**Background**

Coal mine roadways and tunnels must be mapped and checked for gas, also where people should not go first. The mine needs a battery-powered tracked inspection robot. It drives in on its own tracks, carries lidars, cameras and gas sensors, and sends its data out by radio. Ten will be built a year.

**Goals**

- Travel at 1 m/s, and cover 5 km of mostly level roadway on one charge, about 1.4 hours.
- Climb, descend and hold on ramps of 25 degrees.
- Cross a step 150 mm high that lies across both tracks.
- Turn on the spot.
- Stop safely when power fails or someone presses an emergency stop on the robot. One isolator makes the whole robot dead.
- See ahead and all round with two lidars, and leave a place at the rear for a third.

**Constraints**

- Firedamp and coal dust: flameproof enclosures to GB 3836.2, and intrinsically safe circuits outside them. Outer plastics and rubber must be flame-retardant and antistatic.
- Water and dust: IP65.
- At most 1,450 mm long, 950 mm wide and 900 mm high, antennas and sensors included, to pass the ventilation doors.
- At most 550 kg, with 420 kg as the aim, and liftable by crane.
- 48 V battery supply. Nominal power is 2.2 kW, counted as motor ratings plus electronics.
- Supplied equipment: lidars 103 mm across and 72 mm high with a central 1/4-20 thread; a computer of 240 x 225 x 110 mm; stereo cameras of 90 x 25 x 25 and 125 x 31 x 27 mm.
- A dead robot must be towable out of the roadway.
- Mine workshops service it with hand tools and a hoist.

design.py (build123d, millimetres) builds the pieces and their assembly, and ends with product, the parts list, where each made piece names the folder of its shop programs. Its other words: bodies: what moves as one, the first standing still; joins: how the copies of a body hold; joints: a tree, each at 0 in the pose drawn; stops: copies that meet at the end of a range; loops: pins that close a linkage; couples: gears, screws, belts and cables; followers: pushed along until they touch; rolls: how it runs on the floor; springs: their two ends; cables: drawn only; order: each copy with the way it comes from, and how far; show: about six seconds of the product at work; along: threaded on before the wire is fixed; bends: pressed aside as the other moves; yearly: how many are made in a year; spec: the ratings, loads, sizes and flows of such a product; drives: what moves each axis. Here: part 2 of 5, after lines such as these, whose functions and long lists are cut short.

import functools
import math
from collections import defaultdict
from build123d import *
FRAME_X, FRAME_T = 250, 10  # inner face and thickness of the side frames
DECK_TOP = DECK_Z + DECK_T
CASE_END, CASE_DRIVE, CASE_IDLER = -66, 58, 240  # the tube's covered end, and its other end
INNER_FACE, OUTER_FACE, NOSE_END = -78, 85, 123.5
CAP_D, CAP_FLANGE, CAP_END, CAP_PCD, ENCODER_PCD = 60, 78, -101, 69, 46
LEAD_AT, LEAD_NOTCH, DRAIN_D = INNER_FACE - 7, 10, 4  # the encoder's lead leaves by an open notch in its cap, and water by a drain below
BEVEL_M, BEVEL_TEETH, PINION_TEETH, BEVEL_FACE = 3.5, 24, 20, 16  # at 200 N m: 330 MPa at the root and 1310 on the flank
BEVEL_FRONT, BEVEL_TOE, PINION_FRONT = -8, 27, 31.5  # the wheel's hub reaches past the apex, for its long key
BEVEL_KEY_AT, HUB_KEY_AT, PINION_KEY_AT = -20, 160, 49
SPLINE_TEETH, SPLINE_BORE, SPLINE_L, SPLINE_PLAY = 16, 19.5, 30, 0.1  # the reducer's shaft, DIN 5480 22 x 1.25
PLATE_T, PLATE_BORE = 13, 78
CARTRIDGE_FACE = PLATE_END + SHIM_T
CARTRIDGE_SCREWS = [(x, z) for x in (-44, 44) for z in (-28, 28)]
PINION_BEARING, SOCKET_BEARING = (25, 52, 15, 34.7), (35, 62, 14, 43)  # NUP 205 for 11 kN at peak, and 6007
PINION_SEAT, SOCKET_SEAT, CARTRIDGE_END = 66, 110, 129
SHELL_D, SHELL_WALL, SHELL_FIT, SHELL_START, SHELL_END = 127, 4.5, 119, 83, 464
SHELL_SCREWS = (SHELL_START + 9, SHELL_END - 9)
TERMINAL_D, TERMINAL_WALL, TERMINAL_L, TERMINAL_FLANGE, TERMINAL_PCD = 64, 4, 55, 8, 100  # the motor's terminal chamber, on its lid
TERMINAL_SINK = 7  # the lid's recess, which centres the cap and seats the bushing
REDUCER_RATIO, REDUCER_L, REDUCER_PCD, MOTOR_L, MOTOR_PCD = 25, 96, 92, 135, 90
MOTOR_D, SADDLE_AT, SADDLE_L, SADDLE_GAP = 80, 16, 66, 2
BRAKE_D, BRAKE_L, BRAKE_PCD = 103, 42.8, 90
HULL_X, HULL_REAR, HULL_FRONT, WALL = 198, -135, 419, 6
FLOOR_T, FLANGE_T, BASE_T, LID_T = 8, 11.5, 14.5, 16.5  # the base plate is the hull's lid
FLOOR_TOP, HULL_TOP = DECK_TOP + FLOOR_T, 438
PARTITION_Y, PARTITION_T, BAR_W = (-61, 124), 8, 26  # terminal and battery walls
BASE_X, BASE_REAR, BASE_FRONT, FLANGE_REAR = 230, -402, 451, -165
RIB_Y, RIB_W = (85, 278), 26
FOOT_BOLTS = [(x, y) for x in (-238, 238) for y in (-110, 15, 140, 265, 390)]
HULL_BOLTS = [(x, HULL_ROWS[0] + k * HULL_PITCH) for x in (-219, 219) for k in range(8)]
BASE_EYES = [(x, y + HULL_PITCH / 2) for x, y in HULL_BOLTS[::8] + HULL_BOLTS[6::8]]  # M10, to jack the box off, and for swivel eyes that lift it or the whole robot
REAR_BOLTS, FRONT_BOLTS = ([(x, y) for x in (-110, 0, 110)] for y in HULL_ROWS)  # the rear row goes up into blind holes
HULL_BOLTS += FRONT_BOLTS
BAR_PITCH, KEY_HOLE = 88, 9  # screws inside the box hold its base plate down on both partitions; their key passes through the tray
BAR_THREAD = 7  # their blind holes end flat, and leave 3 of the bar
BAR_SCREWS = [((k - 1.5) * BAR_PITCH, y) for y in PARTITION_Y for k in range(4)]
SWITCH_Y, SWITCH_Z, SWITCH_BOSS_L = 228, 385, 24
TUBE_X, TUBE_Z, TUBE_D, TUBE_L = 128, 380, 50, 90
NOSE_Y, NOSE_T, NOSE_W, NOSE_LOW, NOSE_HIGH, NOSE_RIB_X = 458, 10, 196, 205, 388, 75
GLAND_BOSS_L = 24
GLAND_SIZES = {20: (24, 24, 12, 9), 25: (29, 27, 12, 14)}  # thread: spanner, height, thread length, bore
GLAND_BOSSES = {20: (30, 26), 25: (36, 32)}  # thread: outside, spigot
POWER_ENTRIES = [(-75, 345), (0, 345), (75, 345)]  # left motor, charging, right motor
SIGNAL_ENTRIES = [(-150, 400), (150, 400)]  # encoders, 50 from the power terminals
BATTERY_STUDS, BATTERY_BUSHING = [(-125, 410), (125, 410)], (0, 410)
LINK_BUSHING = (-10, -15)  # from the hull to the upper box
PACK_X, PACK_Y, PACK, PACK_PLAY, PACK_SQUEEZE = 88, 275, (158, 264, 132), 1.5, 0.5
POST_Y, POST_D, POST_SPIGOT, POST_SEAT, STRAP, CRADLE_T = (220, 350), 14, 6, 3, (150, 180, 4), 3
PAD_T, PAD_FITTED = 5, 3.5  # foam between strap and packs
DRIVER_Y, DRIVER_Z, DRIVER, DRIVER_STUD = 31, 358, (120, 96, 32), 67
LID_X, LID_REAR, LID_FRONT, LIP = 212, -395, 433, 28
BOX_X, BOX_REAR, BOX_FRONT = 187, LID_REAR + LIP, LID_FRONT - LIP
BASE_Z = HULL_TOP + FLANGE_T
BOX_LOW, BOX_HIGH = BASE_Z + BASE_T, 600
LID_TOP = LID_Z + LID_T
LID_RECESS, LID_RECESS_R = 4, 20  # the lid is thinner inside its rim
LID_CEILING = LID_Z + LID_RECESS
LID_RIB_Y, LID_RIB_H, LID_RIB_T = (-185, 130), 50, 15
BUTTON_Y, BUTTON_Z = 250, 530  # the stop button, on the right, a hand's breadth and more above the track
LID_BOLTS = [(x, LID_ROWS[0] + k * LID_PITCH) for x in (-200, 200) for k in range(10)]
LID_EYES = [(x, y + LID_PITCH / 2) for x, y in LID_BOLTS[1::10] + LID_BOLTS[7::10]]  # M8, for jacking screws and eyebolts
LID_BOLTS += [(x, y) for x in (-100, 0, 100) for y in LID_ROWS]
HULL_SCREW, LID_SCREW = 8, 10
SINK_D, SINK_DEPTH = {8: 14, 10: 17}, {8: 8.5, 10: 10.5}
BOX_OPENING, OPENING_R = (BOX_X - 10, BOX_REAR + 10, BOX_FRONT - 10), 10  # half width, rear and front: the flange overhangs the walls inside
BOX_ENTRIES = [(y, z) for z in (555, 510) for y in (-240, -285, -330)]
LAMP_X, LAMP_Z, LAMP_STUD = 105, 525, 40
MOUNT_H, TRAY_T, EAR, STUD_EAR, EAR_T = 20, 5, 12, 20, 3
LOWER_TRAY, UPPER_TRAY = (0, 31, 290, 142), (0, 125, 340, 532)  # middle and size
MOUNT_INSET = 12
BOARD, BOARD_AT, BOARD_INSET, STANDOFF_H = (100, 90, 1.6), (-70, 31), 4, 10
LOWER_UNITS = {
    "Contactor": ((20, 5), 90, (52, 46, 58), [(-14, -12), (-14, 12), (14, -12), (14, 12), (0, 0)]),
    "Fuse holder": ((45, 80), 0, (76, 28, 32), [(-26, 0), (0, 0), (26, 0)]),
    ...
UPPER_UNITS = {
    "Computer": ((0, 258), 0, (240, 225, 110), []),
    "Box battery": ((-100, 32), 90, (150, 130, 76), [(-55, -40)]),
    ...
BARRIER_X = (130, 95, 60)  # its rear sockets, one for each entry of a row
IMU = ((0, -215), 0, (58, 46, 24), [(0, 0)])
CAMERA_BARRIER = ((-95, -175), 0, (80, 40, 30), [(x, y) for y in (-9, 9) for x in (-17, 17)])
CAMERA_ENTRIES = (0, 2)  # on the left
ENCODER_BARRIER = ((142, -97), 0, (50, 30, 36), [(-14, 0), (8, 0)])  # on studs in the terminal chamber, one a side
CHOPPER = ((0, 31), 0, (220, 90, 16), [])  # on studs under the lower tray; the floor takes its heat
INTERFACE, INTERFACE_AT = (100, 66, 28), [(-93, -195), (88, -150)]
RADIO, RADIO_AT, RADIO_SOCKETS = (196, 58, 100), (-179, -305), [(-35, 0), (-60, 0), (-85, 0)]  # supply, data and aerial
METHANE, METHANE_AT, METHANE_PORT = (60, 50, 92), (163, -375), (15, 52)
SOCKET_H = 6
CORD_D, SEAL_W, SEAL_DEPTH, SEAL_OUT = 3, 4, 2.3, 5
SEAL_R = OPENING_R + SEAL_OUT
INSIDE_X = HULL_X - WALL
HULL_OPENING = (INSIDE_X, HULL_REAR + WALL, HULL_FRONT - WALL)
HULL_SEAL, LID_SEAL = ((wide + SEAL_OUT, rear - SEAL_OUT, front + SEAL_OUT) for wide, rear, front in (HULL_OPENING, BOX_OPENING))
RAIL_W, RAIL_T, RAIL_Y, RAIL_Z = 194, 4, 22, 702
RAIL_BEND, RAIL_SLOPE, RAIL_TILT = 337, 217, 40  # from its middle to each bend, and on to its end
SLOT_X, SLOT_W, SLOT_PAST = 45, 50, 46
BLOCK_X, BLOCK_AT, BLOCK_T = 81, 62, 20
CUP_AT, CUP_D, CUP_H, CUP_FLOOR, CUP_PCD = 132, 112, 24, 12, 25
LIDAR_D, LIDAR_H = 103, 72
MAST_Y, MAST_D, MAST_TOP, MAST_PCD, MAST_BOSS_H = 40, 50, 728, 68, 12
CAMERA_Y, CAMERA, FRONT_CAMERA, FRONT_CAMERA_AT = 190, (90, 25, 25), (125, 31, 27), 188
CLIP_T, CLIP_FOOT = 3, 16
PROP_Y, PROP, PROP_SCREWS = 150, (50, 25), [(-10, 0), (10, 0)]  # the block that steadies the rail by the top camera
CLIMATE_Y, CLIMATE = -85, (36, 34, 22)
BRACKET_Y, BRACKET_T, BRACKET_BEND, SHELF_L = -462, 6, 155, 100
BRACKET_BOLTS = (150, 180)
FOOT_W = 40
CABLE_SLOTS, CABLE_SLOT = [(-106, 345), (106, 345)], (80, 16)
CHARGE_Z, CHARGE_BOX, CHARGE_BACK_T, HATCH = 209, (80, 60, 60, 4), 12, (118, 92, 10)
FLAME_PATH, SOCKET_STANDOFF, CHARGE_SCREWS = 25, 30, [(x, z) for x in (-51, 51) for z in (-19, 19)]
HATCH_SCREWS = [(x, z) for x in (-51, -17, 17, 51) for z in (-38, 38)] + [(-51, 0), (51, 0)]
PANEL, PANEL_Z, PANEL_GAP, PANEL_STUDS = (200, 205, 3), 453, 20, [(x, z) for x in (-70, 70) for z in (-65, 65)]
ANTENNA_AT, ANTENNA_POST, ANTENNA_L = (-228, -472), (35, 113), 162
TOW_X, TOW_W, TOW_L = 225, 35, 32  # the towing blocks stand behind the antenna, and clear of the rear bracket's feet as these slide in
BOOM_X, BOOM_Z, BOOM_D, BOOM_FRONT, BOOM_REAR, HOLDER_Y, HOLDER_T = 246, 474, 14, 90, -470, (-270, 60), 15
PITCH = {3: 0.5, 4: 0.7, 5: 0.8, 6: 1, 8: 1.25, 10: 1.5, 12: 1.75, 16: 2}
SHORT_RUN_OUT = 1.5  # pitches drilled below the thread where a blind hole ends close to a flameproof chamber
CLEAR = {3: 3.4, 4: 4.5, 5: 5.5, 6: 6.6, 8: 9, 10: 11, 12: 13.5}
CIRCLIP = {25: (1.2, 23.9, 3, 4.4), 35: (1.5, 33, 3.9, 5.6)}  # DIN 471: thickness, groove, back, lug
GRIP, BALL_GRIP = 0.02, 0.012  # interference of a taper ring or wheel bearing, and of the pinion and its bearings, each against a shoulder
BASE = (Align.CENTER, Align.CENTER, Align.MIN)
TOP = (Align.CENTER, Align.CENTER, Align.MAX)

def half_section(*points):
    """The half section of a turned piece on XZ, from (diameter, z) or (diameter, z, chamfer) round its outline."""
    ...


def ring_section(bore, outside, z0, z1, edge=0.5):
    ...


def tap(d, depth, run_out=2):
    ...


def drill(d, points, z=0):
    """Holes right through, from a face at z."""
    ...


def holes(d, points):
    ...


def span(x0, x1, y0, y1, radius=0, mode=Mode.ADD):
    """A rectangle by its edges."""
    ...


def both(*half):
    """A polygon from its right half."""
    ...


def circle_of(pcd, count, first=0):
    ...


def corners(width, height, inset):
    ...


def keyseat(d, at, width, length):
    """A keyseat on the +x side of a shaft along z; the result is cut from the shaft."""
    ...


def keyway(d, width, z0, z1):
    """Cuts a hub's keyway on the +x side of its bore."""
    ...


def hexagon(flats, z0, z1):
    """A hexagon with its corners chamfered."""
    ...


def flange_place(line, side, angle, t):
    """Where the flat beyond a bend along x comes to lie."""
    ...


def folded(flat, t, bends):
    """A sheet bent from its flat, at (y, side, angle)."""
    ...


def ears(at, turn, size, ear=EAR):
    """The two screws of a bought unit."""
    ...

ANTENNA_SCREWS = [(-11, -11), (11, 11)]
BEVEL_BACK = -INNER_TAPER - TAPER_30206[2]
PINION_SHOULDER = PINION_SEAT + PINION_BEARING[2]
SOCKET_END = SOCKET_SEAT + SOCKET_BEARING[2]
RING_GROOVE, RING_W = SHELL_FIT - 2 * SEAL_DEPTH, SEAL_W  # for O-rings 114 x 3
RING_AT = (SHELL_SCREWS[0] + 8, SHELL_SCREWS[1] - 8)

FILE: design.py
def ring_groove(z):
    spigot = SHELL_FIT - 0.06
    return [(spigot, z - RING_W / 2), (RING_GROOVE, z - RING_W / 2), (RING_GROOVE, z + RING_W / 2), (spigot, z + RING_W / 2)]


def round_shell(d, z):
    """The places of the shell's four radial screws."""
    return [Rot(0, 0, 45 + 90 * k) * Pos(d / 2, 0, z) * Rot(0, 90, 0) for k in range(4)]


def make_flame_cartridge():  # the shaft's flame path is 26 long with 0.4 of play
    spigot, nose, start = SHELL_FIT - 0.06, PLATE_BORE - 0.04, CASE_DRIVE + 4
    with BuildPart() as cartridge:
        revolve(half_section((52, start, 0.8), (nose, start, 1), (nose, CARTRIDGE_FACE), (SHELL_D, CARTRIDGE_FACE, 1), (SHELL_D, SHELL_START, 0.5), (spigot, SHELL_START), *ring_groove(RING_AT[0]),
                             (spigot, CARTRIDGE_END, 1.5), (62, CARTRIDGE_END, 0.8), (62, SOCKET_SEAT), (55, SOCKET_SEAT), (55, SOCKET_SEAT - 1.5), (40, SOCKET_SEAT - 1.5),
                             (40, PINION_SHOULDER + 1.5), (45, PINION_SHOULDER + 1.5), (45, PINION_SHOULDER), (52, PINION_SHOULDER)), Axis.Z)
        with Locations(Plane.XY.offset(CARTRIDGE_FACE).reverse()), Locations(*CARTRIDGE_SCREWS):
            tap(8, 13)
        with Locations((0, 0, CARTRIDGE_END)), PolarLocations(REDUCER_PCD / 2, 4):
            tap(6, 11)
        with Locations(*round_shell(spigot, SHELL_SCREWS[0])):
            tap(6, 11.5)
    return cartridge.part


SOCKET_FLOOR, PINION_D = 90, PINION_BEARING[0] + BALL_GRIP
PINION_SEATS = [(PINION_D, PINION_FRONT, PINION_SHOULDER), (39.6, PINION_SHOULDER + 1, SOCKET_SEAT), (35 + BALL_GRIP, SOCKET_SEAT, CARTRIDGE_END - 1)]  # ground


def spline(play=0):
    """The corners of the reducer's spline, or with radial play those of its socket; the involute flanks are drawn straight."""
    root, tip = 9.5 + play, 10.9 + play
    tooth = [(root, -1.4), (tip, -0.6), (tip, 0.6), (root, 1.4)]
    return [tuple(Vector(corner).rotate(Axis.Z, 360 * k / SPLINE_TEETH))[:2] for k in range(SPLINE_TEETH) for corner in tooth]


def make_pinion_shaft():  # one seat carries pinion and bearing, with no step between them
    clip, end, groove = PINION_FRONT - 1.3, CARTRIDGE_END - 1, CIRCLIP[25][1]
    with BuildPart() as shaft:
        revolve(half_section((0, clip - 1.8), (24.9, clip - 1.8, 0.5), (24.9, clip), (groove, clip), (groove, PINION_FRONT), (PINION_D, PINION_FRONT),
                             (PINION_D, PINION_SHOULDER), (32, PINION_SHOULDER), (32, PINION_SHOULDER + 1), (39.6, PINION_SHOULDER + 1), (39.6, SOCKET_SEAT, 0.5),
                             (35 + BALL_GRIP, SOCKET_SEAT), (35 + BALL_GRIP, SOCKET_END), (CIRCLIP[35][1], SOCKET_END), (CIRCLIP[35][1], SOCKET_END + 1.6), (35 + BALL_GRIP, SOCKET_END + 1.6), (35 + BALL_GRIP, end, 0.5),
                             (SPLINE_BORE, end), (SPLINE_BORE, SOCKET_FLOOR), (0, SOCKET_FLOOR)), Axis.Z)
        for turn in (0, 180):
            extrude(Rot(0, 0, turn) * keyseat(25, PINION_KEY_AT, 8, 32), amount=6, mode=Mode.SUBTRACT)
        with BuildSketch(Plane.XY.offset(end)):
            Polygon(*spline(SPLINE_PLAY), align=None)
        extrude(amount=-SPLINE_L, mode=Mode.SUBTRACT)
    return shaft.part


def make_motor_shell():  # both spigots are cylindrical flame joints
    bore = SHELL_D - 2 * SHELL_WALL
    with BuildPart() as shell:
        revolve(half_section((SHELL_FIT, SHELL_START, 1), (SHELL_D, SHELL_START, 0.5), (SHELL_D, SHELL_END, 0.5), (SHELL_FIT, SHELL_END, 1), (SHELL_FIT, SHELL_END - 48),
                             (bore, SHELL_END - 48), (bore, SHELL_START + 48), (SHELL_FIT, SHELL_START + 48)), Axis.Z)
        with Locations(*round_shell(SHELL_D, SHELL_SCREWS[0]), *round_shell(SHELL_D, SHELL_SCREWS[1])):
            Cylinder(CLEAR[6] / 2, 8, align=TOP, mode=Mode.SUBTRACT)
    return shell.part


LID_WEB, LID_END = SHELL_END - 16, SHELL_END + 6
TERMINAL_SEAT, TERMINAL_END, TERMINAL_SCREWS = LID_END - TERMINAL_SINK, LID_END + TERMINAL_L, circle_of(TERMINAL_PCD, 4)


def make_motor_lid():
    spigot, start, groove = SHELL_FIT - 0.06, SHELL_END - 45, TERMINAL_D + 2 * SEAL_W
    with BuildPart() as lid:
        revolve(half_section((108, start, 0.5), (spigot, start, 1.5), *ring_groove(RING_AT[1]), (spigot, SHELL_END), (SHELL_D, SHELL_END, 0.5), (SHELL_D, LID_END, 1.5),
                             (groove, LID_END), (groove, LID_END - SEAL_DEPTH), (TERMINAL_D, LID_END - SEAL_DEPTH), (TERMINAL_D, TERMINAL_SEAT),
                             (25, TERMINAL_SEAT), (25, LID_WEB), (108, LID_WEB)), Axis.Z)
        with Locations(*round_shell(spigot, SHELL_SCREWS[1])):
            tap(6, 11.5)
        with Locations((0, 0, LID_END)), Locations(*TERMINAL_SCREWS):
            tap(6, 10)
    return lid.part


def make_terminal_cap():  # the cable ends in here, on a bushing through the lid; the flange is a flat flame joint
    spigot, bore, start, back = TERMINAL_D - 0.1, TERMINAL_D - 2 * TERMINAL_WALL, TERMINAL_SEAT + 1, LID_END + TERMINAL_FLANGE
    roof = TERMINAL_END - GLAND_SIZES[25][2]
    with BuildPart() as cap:
        revolve(half_section((bore, start, 0.5), (spigot, start, 1), (spigot, LID_END), (SHELL_D, LID_END, 0.5), (SHELL_D, back, 1), (TERMINAL_D, back), (TERMINAL_D, TERMINAL_END, 2),
                             (25, TERMINAL_END), (25, roof), (bore, roof)), Axis.Z)
        drill(CLEAR[6], TERMINAL_SCREWS, back)
    return cap.part


def bevel_gear(teeth, mate, phase, front, back, keys):
    """A straight bevel gear with its apex at z = 0; front and back are the outline of its hub, from the bore to the teeth and from the teeth to the bore."""
    r, cone = BEVEL_M * teeth / 2, math.atan2(teeth, mate)
    virtual, toe = r / math.cos(cone), 1 - BEVEL_FACE * math.sin(cone) / r
    involute = lambda radius: (lambda a: math.tan(a) - a)(math.acos(min(virtual * math.cos(math.radians(20)) / radius, 1)))

    def flank(rise, side, size):
        half = (math.pi * BEVEL_M / 2 - 0.1) / (2 * virtual) + involute(virtual) - involute(virtual + rise)
        out = (virtual + rise) * math.cos(half) - virtual
        return Vector(r + out * math.cos(cone), side * (virtual + rise) * math.sin(half), r / math.tan(cone) - out * math.sin(cone)) * size

    def tooth_section(size):
        left, right = ([flank(rise * BEVEL_M, side, size) for rise in (-0.6, 0.2, 1)] for side in (-1, 1))
        low = [flank(-1.45 * BEVEL_M, side, size) for side in (-1, 1)]
        return Wire([Edge.make_line(low[0], left[0]), Edge.make_three_point_arc(*left), Edge.make_line(left[2], right[2]), Edge.make_three_point_arc(*right[::-1]),
                     Edge.make_line(right[0], low[1]), Edge.make_line(low[1], low[0])])

    root_d, root_z = 2 * (r - 1.25 * BEVEL_M * math.cos(cone)), r / math.tan(cone) + 1.25 * BEVEL_M * math.sin(cone)
    tooth = Solid.make_loft([tooth_section(toe), tooth_section(1)], ruled=True)
    with BuildPart() as gear:
        (bore, z0), face, (hub, *_), z1 = front[0], front[-1][1], back[0], back[-1][1]
        revolve(half_section(*front, (root_d * face / root_z, face), (root_d * 1.02, root_z * 1.02), (root_d - 4, root_z + 3.5), (hub, root_z + 3.5), *back), Axis.Z)
        with PolarLocations(0, teeth, phase):
            add(tooth)
        with PolarLocations(0, keys):
            keyway(bore, 8, z0, z1)
    return gear.part


def make_bevel_wheel():
    return bevel_gear(BEVEL_TEETH, PINION_TEETH, 180 / BEVEL_TEETH, [(30, BEVEL_FRONT), (50, BEVEL_FRONT, 0.5), (50, BEVEL_TOE)], [(50, BEVEL_BACK - 3), (42, BEVEL_BACK), (30, BEVEL_BACK)], 1)


def make_bevel_pinion():  # both keyways lie under teeth, with 6 of rim
    return bevel_gear(PINION_TEETH, BEVEL_TEETH, 0, [(25, PINION_FRONT)], [(48, PINION_SEAT - 1.5, 0.5), (34.5, PINION_SEAT - 1.5), (34.5, PINION_SEAT), (25, PINION_SEAT)], 2)


MOTOR_AT = CARTRIDGE_END + REDUCER_L
BRAKE_AT = MOTOR_AT + MOTOR_L
MOTOR_KEY_AT, BRAKE_KEY_AT = MOTOR_AT - 18, BRAKE_AT + 10


def motor_flange(z):
    """The 80 mm square flange of a servo motor, with its corners turned off."""
    with BuildSketch(Plane.XY.offset(z)) as flange:
        Rectangle(80, 80)
        Circle(52, mode=Mode.INTERSECT)
    return flange.sketch


def make_reducer_housing():
    z0, z1 = CARTRIDGE_END, MOTOR_AT
    with BuildPart() as case:
        revolve(half_section((52, z0 - 4), (61.96, z0 - 4, 0.5), (61.96, z0), (104, z0, 0.5), (104, z0 + 8, 0.5), (80, z0 + 8), (80, z1), (0, z1), (0, z0), (52, z0)), Axis.Z)
        extrude(motor_flange(z1 - 16), amount=16)
        revolve(half_section((0, z0), (25.1, z0), (25.1, z0 + 20), (68, z0 + 20), (68, z0 + 52), (46, z0 + 52), (46, z0 + 58), (36.1, z0 + 58), (36.1, z1 - 4), (70, z1 - 4), (70, z1), (0, z1)), Axis.Z, mode=Mode.SUBTRACT)
        drill(CLEAR[6], circle_of(REDUCER_PCD, 4), z0)
        with Locations((0, 0, z1)), PolarLocations(MOTOR_PCD / 2, 4, 45):
            tap(5, 11)
    return case.part


def make_reducer_carrier():
    z0 = CARTRIDGE_END
    with BuildPart() as carrier:
        revolve(half_section((0, z0), (25, z0, 0.5), (25, z0 + 20.1), (67, z0 + 20.1), (67, z0 + 51.9), (12.4, z0 + 51.9), (12.4, z0 + 30), (0, z0 + 30)), Axis.Z)
        with BuildSketch(Plane.XY.offset(z0)):
            Polygon(*spline(), align=None)
        extrude(amount=-SPLINE_L)
    return carrier.part


def make_reducer_sun():
    z0, z1 = CARTRIDGE_END, MOTOR_AT - 4.2
    with BuildPart() as sun:
        revolve(half_section((0, z0 + 30.1), (12, z0 + 30.1), (12, z0 + 52.1), (45, z0 + 52.1), (45, z0 + 57.9), (36, z0 + 57.9), (36, z1), (19, z1, 0.5), (19, MOTOR_AT - 36), (0, MOTOR_AT - 36)), Axis.Z)
        keyway(19, 6, MOTOR_AT - 34, z1)
    return sun.part


def make_motor_stator():
    z0, z1 = MOTOR_AT, BRAKE_AT
    with BuildPart() as stator:
        revolve(half_section((0, z0 - 3), (69.96, z0 - 3, 0.5), (69.96, z0), (MOTOR_D, z0), (MOTOR_D, z1 - 14), (BRAKE_D, z1 - 14), (BRAKE_D, z1), (0, z1)), Axis.Z)
        extrude(motor_flange(z0), amount=8)
        revolve(half_section((0, z0 - 3), (19.1, z0 - 3), (19.1, z0 + 18), (45, z0 + 18), (45, z1 - 18), (14.1, z1 - 18), (14.1, z1), (0, z1)), Axis.Z, mode=Mode.SUBTRACT)
        with Locations((0, 0, z0)), PolarLocations(MOTOR_PCD / 2, 4, 45):
            Cylinder(CLEAR[5] / 2, 8, align=BASE, mode=Mode.SUBTRACT)
        with Locations((0, 0, z1)), PolarLocations(BRAKE_PCD / 2, 3, 90):
            tap(5, 10)
        with Locations((47, 0, z1 - 40)):
            Box(18, 16, 20)  # socket for phases, Hall sensors and thermistor
    return stator.part


def make_motor_rotor():
    z0, z1 = MOTOR_AT, BRAKE_AT
    with BuildPart() as rotor:
        revolve(half_section((0, z0 - 35), (18.98, z0 - 35, 1), (18.98, z0 + 18.1), (44, z0 + 18.1), (44, z1 - 18.1), (13.98, z1 - 18.1), (13.98, z1 + 22, 1), (0, z1 + 22)), Axis.Z)
        extrude(keyseat(19, MOTOR_KEY_AT, 6, 28), amount=6, mode=Mode.SUBTRACT)
        extrude(keyseat(14, BRAKE_KEY_AT, 5, 16), amount=6, mode=Mode.SUBTRACT)
    return rotor.part


def make_motor_saddle():  # a pair, bonded to the stator and bedded in heat paste, leads the motor's heat into the shell
    z0 = MOTOR_AT + SADDLE_AT
    with BuildPart() as saddle:
        revolve(ring_section(MOTOR_D + 0.1, SHELL_D - 2 * SHELL_WALL - 0.4, z0, z0 + SADDLE_L, 1), Axis.Z)
        split(bisect_by=Plane.YZ.offset(-SADDLE_GAP / 2), keep=Keep.BOTTOM)
    return saddle.part


def make_brake_body():
    with BuildPart() as brake:
        revolve(ring_section(31, BRAKE_D, BRAKE_AT + 7, BRAKE_AT + BRAKE_L), Axis.Z)
        with Locations((0, 0, BRAKE_AT)), PolarLocations(BRAKE_PCD / 2, 3, 90):
            Cylinder(4.5, 8, align=BASE)
            Hole(2.65)
    return brake.part


def make_brake_disc():
    with BuildPart() as disc:
        revolve(half_section((14, BRAKE_AT + 0.05), (79, BRAKE_AT + 0.05), (79, BRAKE_AT + 6.95), (30, BRAKE_AT + 6.95), (30, BRAKE_AT + 20), (14, BRAKE_AT + 20)), Axis.Z)
        keyway(14, 5, BRAKE_AT, BRAKE_AT + 20)
    return disc.part


def make_encoder_body():
    with BuildPart() as body:
        revolve(ring_section(18.1, 38, INNER_FACE - 13, INNER_FACE - 1), Axis.Z)
        with BuildSketch(Plane.XY.offset(INNER_FACE - 1)):  # torque tab
            SlotOverall(ENCODER_PCD + 6, 24)
            holes(23, [(0, 0)])
            holes(CLEAR[3], circle_of(ENCODER_PCD, 2))
        extrude(amount=1)
        with Locations(Plane((0, -15, LEAD_AT), z_dir=(0, -1, 0))):
            Cylinder(LEAD_NOTCH / 2 - 0.5, 18, align=BASE)  # the sleeve of its lead
    return body.part


ENCODER_SCREW = CAP_END + 7.5


def make_encoder_hub():
    with BuildPart() as hub:
        revolve(half_section((12, CAP_END + 5), (24, CAP_END + 5), (24, INNER_FACE - 13.2), (18, INNER_FACE - 13.2), (18, INNER_FACE - 0.9), (21, INNER_FACE - 0.9), (21, INNER_FACE - 0.3), (12, INNER_FACE - 0.3)), Axis.Z)
        with Locations(Plane((0, 0, ENCODER_SCREW), z_dir=(1, 0, 0))):
            Cylinder(1.5, 12, align=BASE, mode=Mode.SUBTRACT)
    return hub.part


# ======== Lower hull. Upright plates are drawn with their height as y


def plate(x0, x1, y0, y1, t, *hole_sets, radius=0):
    """A rectangular plate with sets of round holes, each (diameter, places)."""
    with BuildPart() as part:
        with BuildSketch():
            span(x0, x1, y0, y1, radius)
            for d, places in hole_sets:
                holes(d, places)
        extrude(amount=t)
    return part.part


def make_hull_floor():
    with BuildPart() as floor:
        with BuildSketch() as outline:
            span(-HULL_X - 10, HULL_X + 10, HULL_REAR - 10, HULL_FRONT + 10)
            for y, wide in [(y, 40) for _, y in FOOT_BOLTS[:5]] + [(y, 24) for y in RIB_Y]:  # feet
                span(1 - FRAME_X, FRAME_X - 1, y - wide / 2, y + wide / 2)
            fillet(outline.vertices(), 3)
            holes(CLEAR[8], FOOT_BOLTS)
        extrude(amount=FLOOR_T)
        for y in POST_Y:  # blind seats for the battery posts
            seat = half_section((0, 0), (POST_SPIGOT, 0), (POST_SPIGOT, -POST_SEAT), (0, -POST_SEAT - 0.3 * POST_SPIGOT))
            revolve(Pos(0, y, FLOOR_T) * seat, Axis((0, y, 0), (0, 0, 1)), mode=Mode.SUBTRACT)
    return floor.part


def make_hull_right():  # with the battery chamber's breather
    return plate(HULL_REAR, HULL_FRONT, FLOOR_TOP, HULL_TOP, WALL, (GLAND_BOSSES[25][1] + 0.3, [(SWITCH_Y, SWITCH_Z)]))


def make_hull_left():
    return plate(HULL_REAR, HULL_FRONT, FLOOR_TOP, HULL_TOP, WALL, (44.3, [(SWITCH_Y, SWITCH_Z)]))


def make_hull_front():
    return plate(-INSIDE_X, INSIDE_X, FLOOR_TOP, HULL_TOP, WALL, (TUBE_D - 5.7, [(-TUBE_X, TUBE_Z), (TUBE_X, TUBE_Z)]))


def make_hull_rear():
    return plate(-INSIDE_X, INSIDE_X, FLOOR_TOP, HULL_TOP, WALL, (GLAND_BOSSES[25][1] + 0.3, POWER_ENTRIES), (GLAND_BOSSES[20][1] + 0.3, SIGNAL_ENTRIES))


def make_terminal_wall():
    return plate(-INSIDE_X, INSIDE_X, FLOOR_TOP, HULL_TOP, PARTITION_T, (25, POWER_ENTRIES + SIGNAL_ENTRIES))


def make_battery_wall():
    return plate(-INSIDE_X, INSIDE_X, FLOOR_TOP, HULL_TOP, PARTITION_T, (25, [*BATTERY_STUDS, BATTERY_BUSHING]))


def make_hull_rib():
    with BuildPart() as rib:
        with BuildSketch() as outline:
            span(0, RIB_W, FLOOR_TOP, HULL_TOP)
            chamfer(outline.vertices().group_by(Axis.X)[0], 6)  # clear of the seams
        extrude(amount=FLOOR_T)
    return rib.part


def seal_groove(wide, rear, front):
    with BuildSketch(Plane.XY.offset(FLANGE_T)) as groove:
        for out, mode in ((SEAL_W / 2, Mode.ADD), (-SEAL_W / 2, Mode.SUBTRACT)):
            span(-wide - out, wide + out, rear - out, front + out, SEAL_R + out, mode)
    return groove.sketch


def make_hull_flange():
    wide, rear, front = HULL_OPENING
    edges = (rear, *[y + way * BAR_W / 2 for y in PARTITION_Y for way in (-1, 1)], front)
    with BuildPart() as flange:
        with BuildSketch():
            span(-BASE_X, BASE_X, FLANGE_REAR, BASE_FRONT, 3)
            for y0, y1 in zip(edges[::2], edges[1::2]):  # terminal, electronics and battery chambers
                span(-wide, wide, y0, y1, OPENING_R, Mode.SUBTRACT)
            holes(8, HULL_BOLTS)
            holes(CLEAR[6], REAR_BOLTS)
        extrude(amount=FLANGE_T)
        extrude(seal_groove(*HULL_SEAL), amount=-SEAL_DEPTH, mode=Mode.SUBTRACT)
        with Locations((0, 0, FLANGE_T)), Locations(*BAR_SCREWS):
            CounterBoreHole((6 - PITCH[6]) / 2, 6 / 2, BAR_THREAD, BAR_THREAD + SHORT_RUN_OUT * PITCH[6])
    return flange.part


def threaded_boss(thread, outside, spigot, length):
    """A boss that is welded into a wall, which lies below z = 0."""
    with BuildPart() as boss:
        revolve(half_section((thread, -WALL), (spigot, -WALL, 0.5), (spigot, 0), (outside, 0), (outside, length, 1), (thread, length)), Axis.Z)
    return boss.part


def make_signal_boss():
    return threaded_boss(20, *GLAND_BOSSES[20], GLAND_BOSS_L)


def make_power_boss():
    return threaded_boss(25, *GLAND_BOSSES[25], GLAND_BOSS_L)


def make_switch_boss():
    return threaded_boss(32, 55, 44, SWITCH_BOSS_L)


def make_front_tube():  # drawn blind, with M12 for a towing eye
    with BuildPart() as tube:
        revolve(half_section((38, -WALL), (TUBE_D - 6, -WALL, 0.5), (TUBE_D - 6, 0), (TUBE_D, 0), (TUBE_D, TUBE_L, 1.5), (0, TUBE_L), (0, TUBE_L - 34), (38, TUBE_L - 34)), Axis.Z)
        with Locations((0, 0, TUBE_L)):
            tap(12, 22)
    return tube.part


def make_nose_plate():
    return plate(-NOSE_W / 2, NOSE_W / 2, NOSE_LOW, NOSE_HIGH, NOSE_T, (11, [(x, NOSE_HIGH - 22) for x in (-45, 45)]), radius=6)


def make_nose_rib():
    with BuildPart() as rib:
        with BuildSketch():
            Polygon((HULL_FRONT, FLOOR_TOP + 12), (NOSE_Y, FLOOR_TOP + 2), (NOSE_Y, NOSE_HIGH - 8), (HULL_FRONT, NOSE_HIGH - 8), align=None)
        extrude(amount=FLOOR_T)
    return rib.part

def make_battery_cradle():  # welded along its outside only
    wide, long = PACK_X + PACK[0] / 2 + PACK_PLAY, PACK[1] / 2 + PACK_PLAY
    with BuildPart() as cradle:
        with BuildSketch():
            span(-wide - 12, wide + 12, PACK_Y - long - 10, PACK_Y + long + 4, 6)
            span(-wide, wide, PACK_Y - long, PACK_Y + long, 4, Mode.SUBTRACT)
        extrude(amount=CRADLE_T)
    return cradle.part


POST_L = PACK[2] + PAD_FITTED


def make_battery_post():  # located by its spigot; the weld lies in the foot's chamfer, so that no bead lies under a pack
    spigot, tail = POST_SPIGOT - 0.2, 0.5 - POST_SEAT
    with BuildPart() as post:
        revolve(half_section((0, tail), (spigot, tail, 0.5), (spigot, 0), (POST_D, 0, 2.5), (POST_D, POST_L, 0.5), (0, POST_L)), Axis.Z)
        with Locations((0, 0, POST_L)):
            tap(6, 14)
    return post.part


def over_packs(t, hole):
    middle = sum(POST_Y) / 2
    return plate(-STRAP[0] / 2, STRAP[0] / 2, middle - STRAP[1] / 2, middle + STRAP[1] / 2, t, (hole, [(0, y) for y in POST_Y]), radius=10)


def make_battery_strap():
    return over_packs(STRAP[2], CLEAR[6])


def make_battery_pad():
    return over_packs(PAD_T, POST_D + 1)


def make_battery_collar():  # self-adhesive foam on the cradle; it takes up the packs' play
    wide, long = PACK[0] / 2 - PACK_SQUEEZE, PACK[1] / 2 - PACK_SQUEEZE
    with BuildPart() as collar:
        with BuildSketch():
            span(-PACK_X - wide - 13, PACK_X + wide + 13, PACK_Y - long - 6, PACK_Y + long + 6, 6)
            for x in (-PACK_X, PACK_X):
                span(x - wide, x + wide, PACK_Y - long, PACK_Y + long, mode=Mode.SUBTRACT)
            holes(POST_D + 1, [(0, y) for y in POST_Y])
        extrude(amount=PAD_T)
    return collar.part


def tray_mounts(tray):
    return [(tray[0] + x, tray[1] + y) for x, y in corners(tray[2], tray[3], MOUNT_INSET)]


def tray(size, units, *more):
    x, y, wide, long = size
    screws = [hole for at, turn, box, _ in units.values() for hole in ears(at, turn, box)]
    return plate(x - wide / 2, x + wide / 2, y - long / 2, y + long / 2, TRAY_T, (CLEAR[6], tray_mounts(size)), (5, screws), *more, radius=8)


BOARD_HOLES = corners(BOARD[0], BOARD[1], BOARD_INSET)


def make_lower_tray():
    return tray(LOWER_TRAY, LOWER_UNITS, (3, [(BOARD_AT[0] + x, BOARD_AT[1] + y) for x, y in BOARD_HOLES]))


def make_upper_tray():
    with BuildPart() as sheet:
        add(tray(UPPER_TRAY, UPPER_UNITS, (40, [LINK_BUSHING]), (KEY_HOLE, BAR_SCREWS)))
        with BuildSketch(), Locations((UPPER_TRAY[2] / 2, BUTTON_Y)):
            RectangleRounded(36, 44, 6)  # it lifts past the stop button
        extrude(amount=TRAY_T, mode=Mode.SUBTRACT)
    return sheet.part


def make_controller_board():
    return plate(-BOARD[0] / 2, BOARD[0] / 2, -BOARD[1] / 2, BOARD[1] / 2, BOARD[2], (3.2, BOARD_HOLES))


# ======== Upper box


def sunk_holes(d, places, t):
    with Locations((0, 0, t)), Locations(*places):
        CounterBoreHole(CLEAR[d] / 2, SINK_D[d] / 2, SINK_DEPTH[d])


def make_base_plate():  # the hull's lid and the box's floor
    with BuildPart() as base:
        with BuildSketch():
            span(-BASE_X, BASE_X, BASE_REAR, BASE_FRONT, 3)
            holes(25, [LINK_BUSHING])
            holes(10, BASE_EYES)
            holes(CLEAR[6], BAR_SCREWS)
        extrude(amount=BASE_T)
        sunk_holes(HULL_SCREW, HULL_BOLTS, BASE_T)
        with Locations((0, 0, BASE_T)), Locations(*ears(*IMU[:3]), *ears(*CAMERA_BARRIER[:3])):
            tap(5, 7)
        with Locations((0, 0, BASE_T)), Locations(*tray_mounts(UPPER_TRAY)):
            tap(6, 7.5)
        with Locations(*[Plane((x, y, 0), z_dir=(0, 0, -1)) for x, y in REAR_BOLTS]):
            tap(6, 8.5, SHORT_RUN_OUT)
        with Locations(*[Plane((BASE_X, y, BASE_T / 2), z_dir=(1, 0, 0)) for y in HOLDER_Y]):
            tap(6, 12)
    return base.part


def box_side(*more):
    return plate(BOX_REAR, BOX_FRONT, BOX_LOW, BOX_HIGH, WALL, (GLAND_BOSSES[20][1] + 0.3, BOX_ENTRIES), *more)


def make_box_left():
    return box_side()


def make_box_right():
    return box_side((44.3, [(BUTTON_Y, BUTTON_Z)]))


def make_box_end():
    return plate(WALL - BOX_X, BOX_X - WALL, BOX_LOW, BOX_HIGH, WALL)


def make_box_flange():
    wide, rear, front = BOX_OPENING
    with BuildPart() as flange:
        with BuildSketch():
            span(-LID_X, LID_X, LID_REAR, LID_FRONT, 3)
            span(-wide, wide, rear, front, OPENING_R, Mode.SUBTRACT)
            holes(LID_SCREW, LID_BOLTS)
        extrude(amount=FLANGE_T)
        extrude(seal_groove(*LID_SEAL), amount=-SEAL_DEPTH, mode=Mode.SUBTRACT)
    return flange.part


def make_box_lid():
    wide, rear, front = BOX_OPENING
    with BuildPart() as lid:
        with BuildSketch():
            span(-LID_X, LID_X, LID_REAR, LID_FRONT, 3)
            holes(8, LID_EYES)
        extrude(amount=LID_T)
        with BuildSketch():
            span(-wide, wide, rear, front, LID_RECESS_R)
        extrude(amount=LID_RECESS, mode=Mode.SUBTRACT)
        sunk_holes(LID_SCREW, LID_BOLTS, LID_T)
        with Locations((0, 0, LID_T)), Locations(*[hole for at in INTERFACE_AT for hole in ears(at, 90, INTERFACE)]):
            tap(5, 6.5)
    return lid.part


RIB_REACH = BOX_OPENING[0] - 12  # the cutter that faces the lid's rim passes outside the ribs


def make_lid_rib():
    half = RIB_REACH
    with BuildPart() as rib:
        with BuildSketch():
            both((half - 60, LID_CEILING - LID_RIB_H), (half, LID_CEILING - 20), (half, LID_CEILING))
        extrude(amount=LID_RIB_T)
    return rib.part


# ======== Sensor rail

RAIL_BENDS = [(side * RAIL_BEND, side, -RAIL_TILT) for side in (-1, 1)]
CUP_SCREWS = circle_of(CUP_PCD, 3, 90)
CLIP_SCREWS = {"top": [(-10, 0), (10, 0)], "front": [(-45, 0), (45, 0)]}


def rail_flat():
    mast = MAST_Y - RAIL_Y
    with BuildSketch() as flat:
        RectangleRounded(RAIL_W, 2 * (RAIL_BEND + RAIL_SLOPE), 10)
        for y0, y1 in ((-RAIL_BEND - SLOT_PAST, mast - 45), (mast + 60, RAIL_BEND + SLOT_PAST)):
            with Locations((-SLOT_X, (y0 + y1) / 2), (SLOT_X, (y0 + y1) / 2)):
                SlotOverall(y1 - y0, SLOT_W, rotation=90, mode=Mode.SUBTRACT)
        with Locations((0, mast)):
            holes(MAST_D + 0.5, [(0, 0)])
            holes(CLEAR[5], circle_of(MAST_PCD, 4))
        for side in (-1, 1):
            holes(CLEAR[6], [(x, side * (RAIL_BEND + BLOCK_AT)) for x in (-BLOCK_X, BLOCK_X)])
            holes(CLEAR[4], [(x, side * (RAIL_BEND + CUP_AT - 20)) for x in (-BLOCK_X, BLOCK_X)])  # for cable ties
            with Locations((0, side * (RAIL_BEND + CUP_AT))):
                holes(11, [(0, 0)])
                holes(CLEAR[4], [(x, -side * y) for x, y in CUP_SCREWS])
        holes(4, [(x, CAMERA_Y - RAIL_Y) for x, _ in CLIP_SCREWS["top"]] + [(x, RAIL_BEND + FRONT_CAMERA_AT) for x, _ in CLIP_SCREWS["front"]])
        holes(4, ears((0, CLIMATE_Y - RAIL_Y), 90, CLIMATE))
        holes(CLEAR[5], [(x, PROP_Y - RAIL_Y) for x, _ in PROP_SCREWS])
    return flat.sketch


def make_sensor_rail():
    with BuildPart() as rail:
        add(folded(rail_flat(), RAIL_T, RAIL_BENDS))
    return rail.part


def on_slope(side, x, along, above=0):
    """A place on the underside of a sloping end of the rail, along from its bend."""
    return Pos(0, RAIL_Y, RAIL_Z) * flange_place(side * RAIL_BEND, side, -RAIL_TILT, RAIL_T) * Pos(x, side * (RAIL_BEND + along), above)


BLOCK_SEAT = on_slope(1, 0, BLOCK_AT).position


def make_rail_block():  # welded to the lid with the rail as its jig
    high, slope = BLOCK_SEAT.Z - LID_TOP, math.tan(math.radians(RAIL_TILT))
    with BuildPart() as block:
        with BuildSketch() as outline:
            Polygon((-28, 0), (10, 0), (10, high - 10 * slope), (-12, high + 12 * slope), (-28, high + 12 * slope), align=None)
            fillet(outline.vertices().group_by(Axis.Y)[-1], 10)
        extrude(amount=BLOCK_T)
        with Locations(Plane((0, high, BLOCK_T / 2), z_dir=(slope, 1, 0))):
            tap(6, 12)
    return block.part


def make_rail_prop():
    with BuildPart() as prop:
        Box(*PROP, RAIL_Z - LID_TOP, align=TOP)
        with Locations(*PROP_SCREWS):
            tap(5, 10)
    return prop.part


def make_mast_boss():
    with BuildPart() as boss:
        revolve(half_section((44, 0), (100, 0), (100, MAST_BOSS_H, 4), (44, MAST_BOSS_H, 1)), Axis.Z)
    return boss.part


def make_lidar_mast():
    """z = 0 is the lid's top."""
    collar, top = RAIL_Z + RAIL_T - LID_TOP, MAST_TOP - LID_TOP
    with BuildPart() as mast:
        revolve(half_section((36, 2, 0.5), (43.8, 2, 1), (43.8, MAST_BOSS_H), (MAST_D, MAST_BOSS_H, 0.5), (MAST_D, collar), (84, collar), (84, collar + 7, 1.5), (MAST_D, collar + 7),
                             (MAST_D, top, 0.5), (11, top), (11, top - 5), (36, top - 5)), Axis.Z)
        with Locations(*circle_of(MAST_PCD, 4)):
            Hole(2.5)
        with Locations(*CUP_SCREWS):
            Hole(CLEAR[4] / 2)
    return mast.part


def make_lidar_cup():
    with BuildPart() as cup:
        revolve(half_section((6.8, 0), (CUP_D, 0, 1), (CUP_D, CUP_H, 0.5), (LIDAR_D + 0.5, CUP_H, 0.5), (LIDAR_D + 0.5, CUP_FLOOR), (50, CUP_FLOOR), (50, CUP_FLOOR - 2), (6.8, CUP_FLOOR - 2)), Axis.Z)
        with Locations((0, CUP_D / 2, CUP_FLOOR + 1)):
            Box(14, 20, CUP_H, align=BASE, mode=Mode.SUBTRACT)  # for the cable
        with Locations(*[Plane((x, y, 0), z_dir=(0, 0, -1)) for x, y in CUP_SCREWS]):
            tap(4, 7)
    return cup.part


CLIP_BENDS = {"top": [(CLIP_FOOT, 1, 90)], "front": [(CLIP_FOOT, 1, RAIL_TILT - 90)]}
CLIP_LEG = {"top": 20, "front": 26}  # from the bend to the camera's screws
CAMERA_SCREWS = [(-22.5, 0), (22.5, 0)]


def clip_flat(kind):
    wide, leg = max(CLIP_SCREWS[kind][1][0] + 9, 32), CLIP_FOOT + CLIP_LEG[kind]
    with BuildSketch() as flat:
        span(-wide, wide, -8, leg + 9, 3)
        holes(CLEAR[4], CLIP_SCREWS[kind])
        holes(CLEAR[3], [(x, leg) for x, _ in CAMERA_SCREWS])
    return flat.sketch


def make_top_camera_clip():
    with BuildPart() as clip:
        add(folded(clip_flat("top"), CLIP_T, CLIP_BENDS["top"]))
    return clip.part


def make_front_camera_clip():
    with BuildPart() as clip:
        add(folded(clip_flat("front"), CLIP_T, CLIP_BENDS["front"]))
    return clip.part


# ======== Rear fittings

BRACKET_BENDS = [(BRACKET_BEND, -1, 90)]


def bracket_flat():
    with BuildSketch() as flat:
        both((78, BRACKET_BEND - SHELF_L), (78, DECK_TOP), (130, DECK_TOP), (130, 400), (95, 400), (95, PANEL_Z + 85))
        fillet([v for v in flat.vertices() if not DECK_TOP - 1 < v.Y < DECK_TOP + 1], 6)
        with Locations(*CABLE_SLOTS):
            SlotOverall(*CABLE_SLOT, rotation=90, mode=Mode.SUBTRACT)
        with Locations((0, CHARGE_Z)):
            RectangleRounded(CHARGE_BOX[0] + 7, CHARGE_BOX[1] + 7, 12, mode=Mode.SUBTRACT)  # clear of the charging box's seam
            holes(CLEAR[6], CHARGE_SCREWS)
        holes(CLEAR[6], [(x, PANEL_Z + z) for x, z in PANEL_STUDS])
    return flat.sketch


def make_rear_bracket():
    with BuildPart() as bracket:
        add(folded(bracket_flat(), BRACKET_T, BRACKET_BENDS))
    return bracket.part


def make_slot_grommet():
    long, wide = CABLE_SLOT
    with BuildPart() as grommet:
        for out, z, high in ((3, -2, 2), (0, 0, BRACKET_T), (3, BRACKET_T, 2)):
            with BuildSketch(Plane.XY.offset(z)):
                SlotOverall(long + out, wide + out, rotation=90)
                SlotOverall(long - 6, wide - 6, rotation=90, mode=Mode.SUBTRACT)
            extrude(amount=high)
    return grommet.part


def make_bracket_foot():
    return plate(70, 195, -FOOT_W / 2, FOOT_W / 2, BRACKET_T, (CLEAR[8], [(x, 0) for x in BRACKET_BOLTS]))


def make_charging_box():
    wide, high, long, wall = CHARGE_BOX
    with BuildPart() as box:
        with BuildSketch():
            RectangleRounded(wide, high, 2 * wall)
            RectangleRounded(wide - 2 * wall, high - 2 * wall, wall, mode=Mode.SUBTRACT)
        extrude(amount=long)
    return box.part


SOCKET_SCREWS = [(-26, 0), (26, 0)]


def make_charging_back():
    with BuildPart() as back:
        add(plate(-CHARGE_BOX[0] / 2, CHARGE_BOX[0] / 2, -CHARGE_BOX[1] / 2, CHARGE_BOX[1] / 2, CHARGE_BACK_T, (25, [(0, 0)]), radius=2 * CHARGE_BOX[3]))
        with Locations((0, 0, CHARGE_BACK_T)), Locations(*SOCKET_SCREWS):
            tap(4, 6.5)
    return back.part


def make_charging_hatch():
    return plate(-HATCH[0] / 2, HATCH[0] / 2, -HATCH[1] / 2, HATCH[1] / 2, HATCH[2], (CLEAR[6], HATCH_SCREWS), radius=3)


def make_charging_flange():  # it meets the hatch metal to metal, greased
    wide, high, _ = HATCH
    with BuildPart() as flange:
        with BuildSketch():
            RectangleRounded(wide, high, 3)
            RectangleRounded(wide - 2 * FLAME_PATH, high - 2 * FLAME_PATH, 3, mode=Mode.SUBTRACT)
            holes(6, HATCH_SCREWS + CHARGE_SCREWS)
        extrude(amount=FLANGE_T)
    return flange.part


def make_rear_panel():
    return plate(-PANEL[0] / 2, PANEL[0] / 2, -PANEL[1] / 2, PANEL[1] / 2, PANEL[2], radius=4)


def make_antenna_post():
    side, high = ANTENNA_POST
    with BuildPart() as post:
        Box(side, side, high, align=BASE)
        Hole(5.1)  # the lead passes down through the deck
        with Locations((0, 0, high)):
            Cylinder(6, 16, align=TOP, mode=Mode.SUBTRACT)
        with Locations(*[Plane((x, y, 0), z_dir=(0, 0, -1)) for x, y in ANTENNA_SCREWS]):
            tap(5, 11)
    return post.part


def make_tow_block():  # with M12 for a towing eye
    with BuildPart() as block:
        Box(TOW_W, TOW_W, TOW_L, align=TOP)
        tap(12, 22)
    return block.part


def make_probe_boom():
    with BuildPart() as boom:
        Cylinder(BOOM_D / 2, BOOM_FRONT - BOOM_REAR, align=BASE)
        Hole(4)
        Cylinder(5, 16, align=BASE, mode=Mode.SUBTRACT)  # M10 for the probe
    return boom.part


def make_boom_holder():
    """x = 0 lies against the base plate's edge, y = 0 on its screw."""
    out, up = BOOM_X - BASE_X, BOOM_Z - BASE_Z - BASE_T / 2
    with BuildPart() as holder:
        with BuildSketch():
            span(0, 2 * out, -8, up + 16, 3)
            holes(BOOM_D + 0.25, [(out, up)])
        extrude(amount=HOLDER_T)
        with Locations(Plane.YZ.offset(out)), Locations((0, HOLDER_T / 2)):
            Hole(CLEAR[6] / 2)
        with Locations(Plane((out, up, HOLDER_T / 2), z_dir=(0, 1, 0))):
            Cylinder(3, 20, align=BASE, mode=Mode.SUBTRACT)
    return holder.part


# ======== Bought units, by their outsides


def cased_unit(size, sockets=(), fins=0, hole=CLEAR[5], ear=EAR):
    """A case on two ears, with sockets on top and, if it runs warm, fins."""
    long, wide, high = size
    with BuildPart() as case:
        Box(long, wide, high, align=BASE)
        fillet(case.edges().filter_by(Axis.Z), 3)
        Box(long + 2 * ear, wide - 8, EAR_T, align=BASE)
        with Locations(*ears((0, 0), 0, size, ear)):
            Hole(hole / 2)
        if fins:
            with Locations((0, 0, high)), GridLocations(0, (wide - 16) / fins, 1, fins):
                Box(long, (wide - 16) / fins / 2, 14, align=TOP, mode=Mode.SUBTRACT)
        if sockets:
            with Locations((0, 0, high)), Locations(*sockets):
                Box(14, 14, SOCKET_H, align=BASE)
    return case.part


def make_contactor():
    return cased_unit(*LOWER_UNITS["Contactor"][2:])


def make_fuse_holder():
    return cased_unit(*LOWER_UNITS["Fuse holder"][2:])


def make_hull_converter():
    return cased_unit(*LOWER_UNITS["Hull converter"][2:])


def make_hull_power_manager():
    return cased_unit(*LOWER_UNITS["Hull power manager"][2:])


def make_precharge_unit():
    return cased_unit(*LOWER_UNITS["Precharge unit"][2:])


def make_link_socket():
    return cased_unit(*LOWER_UNITS["Link socket"][2:])


def make_brake_chopper():
    return cased_unit(*CHOPPER[2:], hole=8, ear=STUD_EAR)


def make_encoder_barrier():
    return cased_unit(*ENCODER_BARRIER[2:], hole=8, ear=STUD_EAR)


def make_camera_barrier():
    return cased_unit(*CAMERA_BARRIER[2:])


def make_pack_relay():
    return cased_unit(*UPPER_UNITS["Pack relay"][2:])


COMPUTER_PORTS, COMPUTER_PORT_Z = (-24, -2, 35, 100, -105, -78), 40


def make_computer():
    size = UPPER_UNITS["Computer"][2]
    with BuildPart() as computer:
        add(cased_unit(size, fins=16))
        with Locations(*[(x, -size[1] / 2, COMPUTER_PORT_Z) for x in COMPUTER_PORTS]):
            Box(18, 2 * SOCKET_H, 12)
    return computer.part


def make_box_battery():
    return cased_unit(*UPPER_UNITS["Box battery"][2:])


def make_network_switch():
    return cased_unit(*UPPER_UNITS["Network switch"][2:])


def make_box_power_manager():
    return cased_unit(*UPPER_UNITS["Box power manager"][2:])


UPPER_TRAY_TOP, LOWER_TRAY_TOP = (z + MOUNT_H + TRAY_T for z in (BOX_LOW, FLOOR_TOP + 1))


def make_barrier_unit():
    size, sockets = UPPER_UNITS["Barrier unit"][2:]
    with BuildPart() as unit:
        add(cased_unit(size, sockets))
        with Locations(*[(s * BARRIER_X[k % 3], -size[1] / 2, z - UPPER_TRAY_TOP) for s in (-1, 1) for k, (_, z) in enumerate(BOX_ENTRIES) if s > 0 or k not in CAMERA_ENTRIES]):
            Box(14, 2 * SOCKET_H, 14)
    return unit.part


def make_inertial_unit():
    return cased_unit(*IMU[2:])


def make_lidar_interface():
    with BuildPart() as box:
        add(cased_unit(INTERFACE))
        with Locations(*[(x, y * INTERFACE[1] / 2, 16) for x in (-25, 25) for y in (-1, 1)]):
            Box(14, 2 * SOCKET_H, 12)
    return box.part


def make_climate_sensor():
    with BuildPart() as sensor:
        add(cased_unit(CLIMATE, hole=CLEAR[4]))
        with Locations((0, 0, CLIMATE[2])), GridLocations(7, 0, 4, 1):
            Box(2, 22, 2, mode=Mode.SUBTRACT)
    return sensor.part


def make_mesh_radio():
    with BuildPart() as radio:
        add(cased_unit(RADIO, RADIO_SOCKETS))
        with Locations((0, RADIO[1] / 2, RADIO[2] / 2 + 2)), Locations(Plane.XZ), GridLocations(18, 15, 10, 6):
            Box(13, 8, 8, mode=Mode.SUBTRACT)  # its ribbed outer face
    return radio.part


def make_methane_transmitter():
    with BuildPart() as case:
        add(cased_unit(METHANE))
        with Locations(Plane((-METHANE[0] / 2, *METHANE_PORT), z_dir=(-1, 0, 0))):
            Cylinder(9, 12, align=BASE)
    return case.part


def make_methane_head():
    with BuildPart() as head:
        with Locations(Plane((-METHANE[0] / 2 + 12, -28, METHANE[2] + 12), z_dir=(0, 1, 0))):
            Cylinder(10, 92, align=BASE)
        chamfer(head.edges().filter_by(GeomType.CIRCLE), 1)
        with Locations((-METHANE[0] / 2 + 12, 0, METHANE[2])):
            Cylinder(7, 8, align=BASE)
    return head.part


DRIVER_PORTS = (-45, -15, 15, 45)


def make_motor_driver():  # its back lies on the hull's wall, which cools it
    long, high, thick = DRIVER
    with BuildPart() as driver:
        Box(long, high, thick, align=BASE)
        Box(2 * DRIVER_STUD + 14, high, EAR_T, align=BASE)
        with Locations((-DRIVER_STUD, 0), (DRIVER_STUD, 0)):
            Hole(4)
        with Locations(*[(x, high / 2, thick / 2) for x in DRIVER_PORTS]):
            Box(16, 2 * SOCKET_H, 16)
    return driver.part


PACK_STEP, PACK_POSTS = (44, 76), (-50, 0, 50)


def make_battery_pack():
    wide, long, high = PACK
    with BuildPart() as pack:
        Box(wide, long, high, align=BASE)
        fillet(pack.edges().filter_by(Axis.Z), 6)
        with Locations((0, -long / 2, PACK_STEP[1])):
            Box(wide, 2 * PACK_STEP[0], high, align=BASE, mode=Mode.SUBTRACT)
            with Locations(*[(x, PACK_STEP[0] - 10) for x in PACK_POSTS]):
                Cylinder(7, SOCKET_H, align=BASE)
    return pack.part


BUSHING_OUT, BUSHING_IN = 14, 22


def make_wall_terminal():  # cast-resin flameproof bushing with its terminals at both ends
    with BuildPart() as bushing:
        add(hexagon(30, 0, 6))
        revolve(half_section((0, -BUSHING_IN), (16, -BUSHING_IN), (16, -15), (25, -15, 1), (25, 0), (20, 0), (20, BUSHING_OUT, 1), (0, BUSHING_OUT)), Axis.Z)
    return bushing.part


def gland(thread):
    flats, high, long, bore = GLAND_SIZES[thread]
    with BuildPart() as part:
        revolve(half_section((0, -long), (thread, -long, 0.7), (thread, 0), (0.85 * flats, 0), (0.85 * flats, 0.5 * high), (0.96 * flats, 0.5 * high), (0.96 * flats, high, 0.17 * flats), (0, high)), Axis.Z)
        add(hexagon(flats, 0, 0.24 * high))
        add(hexagon(flats, 0.32 * high, 0.66 * high))
        Hole(bore / 2)
    return part.part


def make_breather():
    with BuildPart() as breather:
        revolve(half_section((16, -18), (25, -18, 1), (25, 0), (28, 0), (28, 16, 1), (20, 16), (20, 14), (0, 14), (0, 2), (16, 2)), Axis.Z)
        add(hexagon(30, 2, 10))
    return breather.part


def switch_body(wide):
    """Screwed into its boss by M32 x 1.5, with the contacts inside the hull or the upper box."""
    with BuildPart() as body:
        add(hexagon(40, 0, 5))
        revolve(half_section((0, -52), (wide, -52, 1), (wide, -22), (32, -22, 1), (32, 0), (0, 0)), Axis.Z)
        revolve(half_section((0, -24), (20, -24), (20, -10), (12.1, -10), (12.1, 5), (0, 5)), Axis.Z, mode=Mode.SUBTRACT)
    return body.part


def make_isolator_body():  # it unscrews over the track once the roller beneath is off and the track slack
    with BuildPart() as body:
        add(switch_body(29))
        with Locations((15, 0, 5)):
            Cylinder(2, 3, align=BASE)  # stop peg
    return body.part


def make_isolator_knob():
    with BuildPart() as knob:
        revolve(half_section((0, -14), (19, -14), (19, -10.1), (12, -10.1), (12, 5.1), (46, 5.1), (46, 29, 1.5), (0, 29)), Axis.Z)
        with BuildSketch(Plane.XY.offset(5.1)):
            SlotArc(Edge.make_circle(15, start_angle=-90, end_angle=0), 4.02)
        extrude(amount=3.5, mode=Mode.SUBTRACT)
        with Locations(Plane((0, 22, 18), z_dir=(0, 1, 0))):
            Cylinder(3, 14, align=BASE)  # its lever
    return knob.part


def make_stop_body():
    return switch_body(29)


def make_stop_head():
    with BuildPart() as head:
        revolve(half_section((0, -14), (19, -14), (19, -10), (12, -10), (12, 10), (40, 10), (40, 26), (0, 26)), Axis.Z)
        fillet(head.edges().group_by(Axis.Z)[-1], 7)
    return head.part


def make_rubber_mount():
    with BuildPart() as mount:
        Cylinder(10, MOUNT_H, align=BASE)
        Cylinder(3, 9.5, align=BASE, mode=Mode.SUBTRACT)
        with Locations((0, 0, MOUNT_H)):
            Cylinder(3, 7.5, align=TOP, mode=Mode.SUBTRACT)
    return mount.part


def make_stud_mount():
    with BuildPart() as mount:
        revolve(half_section((0, -6), (6, -6, 0.6), (6, 0), (20, 0), (20, MOUNT_H), (6, MOUNT_H), (6, MOUNT_H - 7.5), (0, MOUNT_H - 7.5)), Axis.Z)
    return mount.part


def make_charging_socket():
    with BuildPart() as socket:
        Box(64, 36, EAR_T, align=BASE)
        Box(40, 36, 34, align=BASE)
        with Locations(*SOCKET_SCREWS):
            Hole(CLEAR[4] / 2)
        with Locations((-9, 0, 34), (9, 0, 34)):
            Cylinder(4, 18, align=TOP, mode=Mode.SUBTRACT)
    return socket.part


LIDAR_WINDOW = (18, 58)


def make_lidar_case():
    low, high = LIDAR_WINDOW
    with BuildPart() as case:
        revolve(half_section((0, 0), (LIDAR_D, 0, 1), (LIDAR_D, low), (12, low), (12, high), (LIDAR_D, high), (LIDAR_D, LIDAR_H, 2), (0, LIDAR_H)), Axis.Z)
        Cylinder(6.35 / 2, 9, align=BASE, mode=Mode.SUBTRACT)  # 1/4-20 UNC, as on a tripod
        with Locations(Plane((0, LIDAR_D / 2 - 1, 7), z_dir=(0, 1, 0))):
            Cylinder(5, 11, align=BASE)
    return case.part


def make_lidar_window():
    with BuildPart() as window:
        revolve(half_section((95, LIDAR_WINDOW[0]), (101, LIDAR_WINDOW[0]), (101, LIDAR_WINDOW[1]), (95, LIDAR_WINDOW[1])), Axis.Z)
    return window.part


def make_lidar_rotor():
    low, high = LIDAR_WINDOW[0] + 0.1, LIDAR_WINDOW[1] - 0.1
    with BuildPart() as rotor:
        revolve(half_section((12.1, low), (88, low), (88, high), (12.1, high)), Axis.Z)
        with Locations(*[Plane((x, 30, (low + high) / 2), z_dir=(0, 1, 0)) for x in (-14, 14)]):
            Cylinder(12, 20, align=BASE, mode=Mode.SUBTRACT)  # sending and receiving lenses
    return rotor.part


def stereo_camera(size):
    """Its back lies on z = 0."""
    wide, high, deep = size
    with BuildPart() as camera:
        with BuildSketch():
            RectangleRounded(wide, high, 8)
        extrude(amount=deep)
        with Locations(*[(x * wide, 0, deep) for x in (-0.33, -0.1, 0.33)]):
            Cylinder(6, 2, align=TOP, mode=Mode.SUBTRACT)
        with Locations(*CAMERA_SCREWS):
            Cylinder(1.5, 6, align=BASE, mode=Mode.SUBTRACT)
    return camera.part


def make_top_camera():
    return stereo_camera(CAMERA)


def make_front_camera():
    return stereo_camera(FRONT_CAMERA)


def make_lamp_body():
    with BuildPart() as lamp:
        with BuildSketch():
            RectangleRounded(2 * LAMP_STUD + 16, 30, 5)
            holes(8, [(-LAMP_STUD, 0), (LAMP_STUD, 0)])
        extrude(amount=EAR_T)
        with BuildSketch():
            RectangleRounded(62, 56, 8)
        extrude(amount=56)
        with BuildSketch(Plane.XY.offset(56)):
            RectangleRounded(54, 48, 5)
        extrude(amount=-4, mode=Mode.SUBTRACT)
    return lamp.part


def make_lamp_lens():
    with BuildPart() as lens:
        with BuildSketch(Plane.XY.offset(52)):
            RectangleRounded(54, 48, 5)
        extrude(amount=3)
        with Locations((0, 0, 55)), GridLocations(24, 22, 2, 2):
            Cone(9, 5, 3, align=BASE)
    return lens.part


def make_puck_antenna():
    with BuildPart() as puck:
        with BuildSketch():
            RectangleRounded(40, 44, 8)
        extrude(amount=16)
        fillet(puck.edges().group_by(Axis.Z)[-1], 4)
    return puck.part


def make_whip_antenna():
    with BuildPart() as whip:
        revolve(half_section((0, -12), (12, -12, 1), (12, 0), (15, 0), (15, 8, 1), (10, 8), (10, 82), (13, 82), (13, ANTENNA_L, 2), (0, ANTENNA_L)), Axis.Z)
    return whip.part


def make_probe_neck():
    with BuildPart() as neck:
        revolve(half_section((0, -12), (10, -12, 1), (10, 0), (BOOM_D, 0), (BOOM_D, 10), (36, 58), (58, 62), (58, 86, 2), (0, 86)), Axis.Z)
    return neck.part
